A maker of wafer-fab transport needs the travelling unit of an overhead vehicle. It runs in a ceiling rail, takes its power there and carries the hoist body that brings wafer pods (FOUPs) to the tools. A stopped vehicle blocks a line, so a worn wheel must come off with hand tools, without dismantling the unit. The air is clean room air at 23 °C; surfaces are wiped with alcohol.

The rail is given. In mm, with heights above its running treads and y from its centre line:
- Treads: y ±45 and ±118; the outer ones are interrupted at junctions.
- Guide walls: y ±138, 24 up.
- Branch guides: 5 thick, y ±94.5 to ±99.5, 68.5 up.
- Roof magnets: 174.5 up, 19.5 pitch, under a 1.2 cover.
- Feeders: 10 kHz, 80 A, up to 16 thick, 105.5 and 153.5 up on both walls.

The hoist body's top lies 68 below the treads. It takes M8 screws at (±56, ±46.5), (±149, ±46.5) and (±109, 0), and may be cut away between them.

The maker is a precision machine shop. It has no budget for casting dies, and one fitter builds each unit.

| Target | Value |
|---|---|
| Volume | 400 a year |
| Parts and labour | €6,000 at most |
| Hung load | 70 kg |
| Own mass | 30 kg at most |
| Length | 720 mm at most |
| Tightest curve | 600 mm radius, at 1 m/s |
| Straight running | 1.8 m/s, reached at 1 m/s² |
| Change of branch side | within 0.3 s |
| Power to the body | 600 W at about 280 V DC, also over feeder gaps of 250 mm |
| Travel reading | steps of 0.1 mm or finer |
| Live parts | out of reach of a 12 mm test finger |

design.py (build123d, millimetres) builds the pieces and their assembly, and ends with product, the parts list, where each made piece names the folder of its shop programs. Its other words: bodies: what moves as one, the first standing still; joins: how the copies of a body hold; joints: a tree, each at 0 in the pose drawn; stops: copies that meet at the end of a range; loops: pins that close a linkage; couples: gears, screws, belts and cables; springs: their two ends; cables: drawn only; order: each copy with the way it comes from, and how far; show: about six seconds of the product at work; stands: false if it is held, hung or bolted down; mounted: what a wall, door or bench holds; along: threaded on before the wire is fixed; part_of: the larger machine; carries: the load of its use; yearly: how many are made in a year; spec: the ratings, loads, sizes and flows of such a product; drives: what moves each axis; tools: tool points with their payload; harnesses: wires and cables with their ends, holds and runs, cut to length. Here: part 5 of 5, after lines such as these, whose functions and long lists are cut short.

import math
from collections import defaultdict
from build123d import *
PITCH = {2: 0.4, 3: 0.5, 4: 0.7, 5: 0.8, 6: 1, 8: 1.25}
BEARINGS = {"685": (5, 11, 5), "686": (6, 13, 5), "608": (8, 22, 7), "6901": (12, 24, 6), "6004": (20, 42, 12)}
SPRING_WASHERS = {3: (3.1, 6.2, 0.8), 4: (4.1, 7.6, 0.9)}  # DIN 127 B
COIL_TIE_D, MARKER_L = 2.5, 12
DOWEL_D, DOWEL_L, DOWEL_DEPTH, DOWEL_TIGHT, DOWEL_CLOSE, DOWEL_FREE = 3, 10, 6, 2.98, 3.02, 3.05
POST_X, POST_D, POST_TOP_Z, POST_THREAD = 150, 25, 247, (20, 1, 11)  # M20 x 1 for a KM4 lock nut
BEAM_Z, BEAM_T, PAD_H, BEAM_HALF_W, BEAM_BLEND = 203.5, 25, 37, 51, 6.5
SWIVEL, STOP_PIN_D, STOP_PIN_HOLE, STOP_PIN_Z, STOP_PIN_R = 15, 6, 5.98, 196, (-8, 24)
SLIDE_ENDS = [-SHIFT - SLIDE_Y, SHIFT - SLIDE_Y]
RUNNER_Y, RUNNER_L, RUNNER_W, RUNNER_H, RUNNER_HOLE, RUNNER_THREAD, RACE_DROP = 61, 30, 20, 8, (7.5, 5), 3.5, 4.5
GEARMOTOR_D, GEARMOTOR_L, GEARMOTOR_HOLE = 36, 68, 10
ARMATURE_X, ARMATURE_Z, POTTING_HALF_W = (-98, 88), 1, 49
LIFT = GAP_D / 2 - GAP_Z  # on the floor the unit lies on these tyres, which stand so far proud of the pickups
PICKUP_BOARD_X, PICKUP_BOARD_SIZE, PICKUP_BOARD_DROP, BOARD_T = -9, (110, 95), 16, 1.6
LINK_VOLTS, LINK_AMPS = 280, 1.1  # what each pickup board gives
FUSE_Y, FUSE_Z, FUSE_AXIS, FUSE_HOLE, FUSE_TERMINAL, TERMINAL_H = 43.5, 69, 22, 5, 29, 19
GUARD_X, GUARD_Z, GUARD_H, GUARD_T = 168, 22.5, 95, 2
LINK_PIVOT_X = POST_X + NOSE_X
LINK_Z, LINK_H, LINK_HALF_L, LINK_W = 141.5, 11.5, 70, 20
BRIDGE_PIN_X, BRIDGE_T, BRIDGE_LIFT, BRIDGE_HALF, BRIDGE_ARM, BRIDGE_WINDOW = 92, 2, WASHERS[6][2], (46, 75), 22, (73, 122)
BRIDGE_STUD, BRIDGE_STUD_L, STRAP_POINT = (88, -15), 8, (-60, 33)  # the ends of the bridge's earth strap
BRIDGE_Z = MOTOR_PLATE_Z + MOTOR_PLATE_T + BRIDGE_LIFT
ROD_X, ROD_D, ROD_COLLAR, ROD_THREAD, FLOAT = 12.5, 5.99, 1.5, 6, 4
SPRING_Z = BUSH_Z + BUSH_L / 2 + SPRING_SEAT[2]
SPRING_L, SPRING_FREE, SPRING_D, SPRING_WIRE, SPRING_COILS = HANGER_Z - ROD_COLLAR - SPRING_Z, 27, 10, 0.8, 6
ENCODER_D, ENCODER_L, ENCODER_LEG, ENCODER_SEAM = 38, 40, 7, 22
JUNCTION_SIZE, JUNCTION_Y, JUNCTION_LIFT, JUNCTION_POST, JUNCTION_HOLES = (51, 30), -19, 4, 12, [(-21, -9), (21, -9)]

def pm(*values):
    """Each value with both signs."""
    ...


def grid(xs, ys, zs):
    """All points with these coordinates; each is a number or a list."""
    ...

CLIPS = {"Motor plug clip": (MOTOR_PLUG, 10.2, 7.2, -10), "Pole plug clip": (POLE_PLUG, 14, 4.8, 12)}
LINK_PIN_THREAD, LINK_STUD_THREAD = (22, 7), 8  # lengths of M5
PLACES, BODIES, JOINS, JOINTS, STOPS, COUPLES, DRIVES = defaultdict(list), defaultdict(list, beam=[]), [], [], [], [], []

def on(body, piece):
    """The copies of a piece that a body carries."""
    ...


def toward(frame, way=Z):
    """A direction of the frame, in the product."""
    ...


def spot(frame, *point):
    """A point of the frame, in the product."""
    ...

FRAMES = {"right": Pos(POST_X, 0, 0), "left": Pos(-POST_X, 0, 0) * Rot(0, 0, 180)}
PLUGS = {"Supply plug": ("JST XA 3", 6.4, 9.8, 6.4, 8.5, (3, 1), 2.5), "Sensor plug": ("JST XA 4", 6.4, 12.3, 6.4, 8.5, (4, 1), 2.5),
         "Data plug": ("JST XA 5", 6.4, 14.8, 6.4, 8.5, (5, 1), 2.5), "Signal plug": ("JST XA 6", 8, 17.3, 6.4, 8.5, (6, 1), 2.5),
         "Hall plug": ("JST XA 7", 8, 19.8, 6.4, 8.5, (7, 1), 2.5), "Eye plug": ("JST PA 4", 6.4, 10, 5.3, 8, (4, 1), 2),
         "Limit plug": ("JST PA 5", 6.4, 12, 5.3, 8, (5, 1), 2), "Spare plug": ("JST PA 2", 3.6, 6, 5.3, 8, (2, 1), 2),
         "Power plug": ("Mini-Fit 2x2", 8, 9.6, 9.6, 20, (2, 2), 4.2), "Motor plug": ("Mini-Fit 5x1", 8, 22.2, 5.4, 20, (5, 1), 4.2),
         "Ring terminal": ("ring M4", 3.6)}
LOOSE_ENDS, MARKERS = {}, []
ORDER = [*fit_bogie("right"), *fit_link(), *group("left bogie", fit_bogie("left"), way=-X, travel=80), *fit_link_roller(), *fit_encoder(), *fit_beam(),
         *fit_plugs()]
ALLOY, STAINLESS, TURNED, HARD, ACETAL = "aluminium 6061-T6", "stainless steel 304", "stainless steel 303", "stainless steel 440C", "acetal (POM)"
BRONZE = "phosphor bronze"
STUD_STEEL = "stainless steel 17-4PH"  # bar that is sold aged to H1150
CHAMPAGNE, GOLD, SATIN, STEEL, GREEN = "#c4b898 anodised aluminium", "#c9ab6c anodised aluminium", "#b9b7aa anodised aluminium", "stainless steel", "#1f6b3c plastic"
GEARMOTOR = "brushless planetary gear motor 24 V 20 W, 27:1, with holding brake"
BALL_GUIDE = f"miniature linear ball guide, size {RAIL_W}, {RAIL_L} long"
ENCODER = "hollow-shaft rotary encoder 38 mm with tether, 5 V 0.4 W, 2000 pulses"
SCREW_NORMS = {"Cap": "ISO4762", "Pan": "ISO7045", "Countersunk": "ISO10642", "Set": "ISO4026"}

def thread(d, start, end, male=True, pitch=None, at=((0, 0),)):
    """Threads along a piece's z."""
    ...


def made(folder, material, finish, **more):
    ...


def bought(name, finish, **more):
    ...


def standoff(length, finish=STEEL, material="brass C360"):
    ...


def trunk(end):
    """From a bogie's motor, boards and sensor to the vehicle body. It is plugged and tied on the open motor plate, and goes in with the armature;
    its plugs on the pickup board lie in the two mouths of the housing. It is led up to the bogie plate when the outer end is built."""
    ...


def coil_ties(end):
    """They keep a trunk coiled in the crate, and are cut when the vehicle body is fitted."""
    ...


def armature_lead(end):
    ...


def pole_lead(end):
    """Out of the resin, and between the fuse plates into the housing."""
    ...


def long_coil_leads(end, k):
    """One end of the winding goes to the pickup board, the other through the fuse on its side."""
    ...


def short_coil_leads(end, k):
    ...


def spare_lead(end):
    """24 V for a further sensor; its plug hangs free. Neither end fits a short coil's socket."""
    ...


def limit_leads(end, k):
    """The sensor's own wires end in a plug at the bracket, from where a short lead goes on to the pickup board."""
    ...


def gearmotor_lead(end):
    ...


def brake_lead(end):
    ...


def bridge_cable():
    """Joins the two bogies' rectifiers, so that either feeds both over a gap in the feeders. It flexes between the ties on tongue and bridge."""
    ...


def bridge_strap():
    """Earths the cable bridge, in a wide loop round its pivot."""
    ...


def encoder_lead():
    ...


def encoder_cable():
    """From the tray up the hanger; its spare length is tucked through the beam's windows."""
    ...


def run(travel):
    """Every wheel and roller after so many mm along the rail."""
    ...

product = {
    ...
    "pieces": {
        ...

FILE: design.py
        "Link stud": made("link_stud", STUD_STEEL, STEEL, threads=thread(5, -LINK_STUD_THREAD - 1, -1)),
        "Link shim": made("link_shim", TURNED, STEEL),
        "Link collar": made("link_collar", TURNED, STEEL),
        "Link spacer": made("link_spacer", TURNED, STEEL),
        "Slide disc": made("slide_disc", ACETAL, "#70767a plastic"),
        "Cable bridge": made("cable_bridge", STAINLESS, STEEL),
        "Bridge pin": made("bridge_pin", BRONZE, "bronze"),
        "Outer hanger": made("outer_hanger", STAINLESS, STEEL),
        "Inner hanger": made("inner_hanger", STAINLESS, STEEL),
        "Guide rod": made("guide_rod", HARD, STEEL),
        "Encoder spring": made("encoder_spring", STAINLESS, STEEL),
        "Carriage": made("carriage", ALLOY, CHAMPAGNE),
        "Encoder cheek": made("encoder_cheek", ALLOY, SATIN),
        "Tray cheek": made("tray_cheek", ALLOY, SATIN),
        "Measuring shaft": made("measuring_shaft", TURNED, STEEL),
        "Measuring hub": made("measuring_hub", ALLOY, SATIN),
        "Measuring tyre": made("measuring_tyre", "cast polyurethane", "#3a3d3c plastic"),
        "Tray": made("tray", STAINLESS, STEEL),
        "Gearmotor case": bought(GEARMOTOR, "black paint", grams=330, threads=thread(3, 0, -7, male=False, at=grid(pm(GEARMOTOR_HOLE), pm(GEARMOTOR_HOLE), 0))),
        "Gearmotor shaft": bought(GEARMOTOR, STEEL, grams=12),
        "Guide rail": bought(BALL_GUIDE, STEEL, grams=23),
        "Guide runner": bought(BALL_GUIDE, STEEL, grams=16, threads=thread(3, 0, RUNNER_THREAD, male=False, at=grid(pm(RUNNER_HOLE[0]), pm(RUNNER_HOLE[1]), 0))),
        "Slot sensor": bought("slot photo sensor 24 V 0.4 W, 5 mm gap", "black plastic", grams=4),
        "Obstacle sensor": bought("infrared scanning obstacle sensor 24 V 3 W", "black plastic", grams=110),
        "Encoder case": bought(ENCODER, "#2c2e30 plastic", grams=85),
        "Encoder shaft": bought(ENCODER, STEEL, grams=15,
                                threads=[{"male": False, "d": 3, "pitch": PITCH[3], "from": [6.5, 0, ENCODER_LEG / 2], "to": [3, 0, ENCODER_LEG / 2]}]),
        "Encoder tether": bought(ENCODER, STEEL, material="stainless spring steel 301", flexible=True, grams=2),
        "Heat pad": bought("insulating thermal gap pad 40 x 20 x 2, 3 W/mK, 5 kV", "grey plastic", material="silicone", grams=4),
        "Ball bush": bought("linear ball bush LM6UU", STEEL, grams=8),
        "Fuse holder": bought("fuse block for 10 x 38, 600 V 30 A", "black plastic", material="PBT-GF30 V0", grams=40,
                              threads=thread(4, TERMINAL_H, TERMINAL_H - 8, male=False, at=grid(0, pm(FUSE_TERMINAL), 0))),
        "Fuse": bought("cartridge fuse 10 x 38, 600 V 6 A", "#cdb691 plastic", grams=8),
        "Fuse cover": bought("snap-on cover for the 10 x 38 fuse block, with a wire slot at each end", "clear", material="PC V0", grams=9),
        **{f"{name} plug": bought(f"crimp plug housing, {ways} ways at {pitch} mm", "white plastic", material="PA6", grams=round(0.05 * ways * pitch, 1))
           for name in ("Supply", "Sensor", "Data", "Signal", "Hall", "Eye", "Limit", "Spare") for *_, (ways, _), pitch in [PLUGS[f"{name} plug"]]},
        "Power plug": bought("crimp plug housing, 2 x 2 ways at 4.2 mm, 600 V", "white plastic", material="PA6", grams=2),
        "Motor plug": bought("crimp plug housing, 5 ways at 4.2 mm, 600 V", "white plastic", material="PA6", grams=2),
        "Ring terminal": bought("insulated ring terminal M4, 0.5 to 1.5 mm2", "red plastic", material="copper", grams=0.8),
        **{f"{kind} {piece}": bought(f"{name} Darlington transistor, TO-220, 60 V 5 A", finish, grams=1)
           for kind, name in (("PNP", "TIP125"), ("NPN", "TIP120")) for piece, finish in (("case", "black plastic"), ("tab", "copper"))},
        "Tie mount": bought("screw-down saddle for cable ties, M3", "white plastic", material="PA6", grams=0.7),
        **{clip: bought(f"screw-down clip for a plug pair {width} x {height}, M3", "white plastic", material="PA6", grams=0.8)
           for clip, (_, width, height, _) in CLIPS.items()},
        "Lock nut": bought("bearing lock nut KM4", STEEL, grams=19, threads=thread(20, 0, 6, male=False, pitch=1)),
        "Lock washer": bought("lock washer MB4", STEEL, grams=4),
        "Stop pin": bought(f"hardened dowel ISO 8734 C1, {STOP_PIN_D} x {STOP_PIN_R[1] - STOP_PIN_R[0]}", STEEL, material="stainless steel 420", grams=7),

        "Dowel": {"bought": f"ISO2338 {DOWEL_D}x{DOWEL_L}"},
        "Circlip": bought("circlip DIN 471 12 x 1", STEEL, material="stainless spring steel 301", flexible=True, grams=0.5),
        "Bore circlip": bought("circlip DIN 472 22 x 1", STEEL, material="stainless spring steel 301", flexible=True, grams=1),
        "Board standoff": standoff(PICKUP_BOARD_DROP),
        "Guard standoff": standoff(GUARD_X - ARMATURE_X[1]),
        "Board post": standoff(JUNCTION_POST, "white plastic", "PA6"),
        "Board spacer": bought("spacer sleeve 2.2 x 4 x 4", "brass", grams=0.3),
        "Spring seat": bought("washer 6.2 x 15 x 1", STEEL, material=STAINLESS, grams=1.2),
        # The clinch parts are of the hardened kind that is made for stainless sheet.
        "Clinch standoff": bought(f"STANDOFF M3x{JUNCTION_LIFT}", STEEL, material="stainless steel 420"),
        "Clinch nut M3": bought("CLINCH M3", STEEL, material="stainless steel 420"),
        "Clinch stud M3": bought(f"STUD M3x{BRIDGE_STUD_L}", STEEL, material="stainless steel 420"),
        "Nut M3": bought("ISO4032 M3", "brass"),
        "Stop nut M5": bought("ISO7040 M5", STEEL),
        "Stop nut M6": bought("ISO7040 M6", STEEL),
        "Thin nut M6": bought("ISO4035 M6", STEEL),
        "Washer M3": bought("ISO7089 M3", STEEL),
        "Washer M4": bought("ISO7089 M4", STEEL),
        "Washer M5": bought("ISO7089 M5", STEEL),
        "Washer M6": bought("ISO7089 M6", STEEL),
        "Wide washer M3": bought("wide washer ISO 7093, 3", STEEL, material=STAINLESS, grams=0.3),
        **{f"Spring washer M{d}": bought(f"spring lock washer DIN 127 B, {d}", STEEL, material="stainless spring steel 301", grams=0.05 * d) for d in SPRING_WASHERS},
        **{f"{ring} ring {size}": {"bought": f"BEARING {size}"} for size in BEARINGS for ring in ("Inner", "Outer")},
        **{name: bought(f"{SCREW_NORMS[name.split()[0]]} {name.split()[2]}", STEEL) for name in PLACES if " screw " in name},
    },
    "bodies": dict(BODIES),
    "joins": JOINS,
    "joints": JOINTS,
    "stops": STOPS,
    "couples": COUPLES,
    "drives": DRIVES,
    "loops": [{"between": ["link", "link roller"], "type": "slot", "at": spot(Pos(-LINK_PIVOT_X, 0, LINK_Z + 2.5)), "axis": [0, 0, 1], "along": [1, 0, 0]},
              {"between": ["bridge", "left bogie"], "type": "slot", "at": spot(Pos(-BRIDGE_PIN_X, 0, BRIDGE_Z + BRIDGE_T / 2)), "axis": [0, 0, 1], "along": [1, 0, 0]}],
    "springs": [{"copy": f"Encoder spring-{k + 1}", "from": ["link", spot(Pos(x, 0, SPRING_Z + SPRING_L))], "to": ["encoder carriage", spot(Pos(x, 0, SPRING_Z))]}
                for k, x in enumerate(pm(ROD_X))],
    "carries": [{"on": [on(f"{end} wheel {k}", "Wheel tyre")[0] for end in FRAMES for k in (3, 4)], "newtons": 950}],  # the rail, on the outer wheels
    "tools": [{"on": "Beam-1", "at": spot(Pos(0, 0, BEAM_Z + PAD_H)), "payload_kg": 70}],
    # Supplies and loads of each bogie; isolator, stop button, inverter and controller are in the vehicle body.
    #   10 kHz, 80 A feeders on the rail: long pickup coils, 6 A fuses, pickup board, then 280 V DC, 1.1 A through 1.6 A fuses to power and bridge cable.
    #   Three phases, 110 V, 1.25 A from the body's inverter: motor cable, armature lead, star board, six coils.
    #   5 V, 0.02 A from the inverter: poles cable, pole lead, and the pole board's three Hall switches and thermistor.
    #   24 V, 1.3 A from the body: control cable, driver board, gearmotor lead, selector motor and its brake.
    #   24 V, 0.2 A from the body: eye cable to the obstacle sensor; limits cable, pickup board and limit leads to the two slot sensors.
    #   5 V, 0.1 A from the body: encoder cable, junction board, encoder.
    #   300 kHz data: short pickup coils, capacitors on the pickup board that hold the feeders' 25 V to 3 mA, data cable, the body's modem.
    "harnesses": [*(lay(end) for end in FRAMES for lay in (armature_lead, pole_lead, trunk, gearmotor_lead, brake_lead, spare_lead)),
                  *(lead for end in FRAMES for k in range(2) for lay in (long_coil_leads, short_coil_leads, limit_leads) for lead in lay(end, k)),
                  bridge_cable(), bridge_strap(), encoder_lead(), encoder_cable()],
    # The white marker sleeves in which the cores reach the plugs that hang free, and the packing ties
    "cables": [*({"d": d, "finish": "white plastic", "through": [[body, spot(place, 0, 0, z), toward(place)] for z in (-MARKER_L, 0)]}
                 for body, place, d in MARKERS), *coil_ties("right"), *coil_ties("left")],
    "order": ORDER,
    "show": [{"move": {**run(120 * (k + 1)), **pose}, "seconds": 1, "steady": True} for k, pose in enumerate([
        {"right selector": SLIDE_ENDS[0], "left selector": SLIDE_ENDS[0]},
        {"right bogie": -SWIVEL, "left bogie": SWIVEL, "encoder carriage": FLOAT},
        {"right bogie": 0, "left bogie": 0, "encoder carriage": 0},
        {"right selector": SLIDE_ENDS[1], "left selector": SLIDE_ENDS[1]},
        {"right bogie": SWIVEL, "left bogie": -SWIVEL},
        {"right bogie": 0, "left bogie": 0, "right selector": 0, "left selector": 0}])],
    "spec": {"grams": 26000, "size": [646, 276, round(POST_TOP_Z + LIFT)], "volts": LINK_VOLTS, "watts": 600,
             # These faces fit the maker's own vehicle and track, and follow no public standard.
             "mates": [["Beam-1", "vehicle body pads", spot(Pos(0, 0, BEAM_Z + PAD_H)), [0, 0, 1]], ["Wheel tyre-3", "running tread"],
                       ["Guide tyre-1", "guide wall"], ["Branch tyre-1", "branch guide"], ["E core-1", "feeder pair"], ["Potting-1", "magnet track"]]},
}
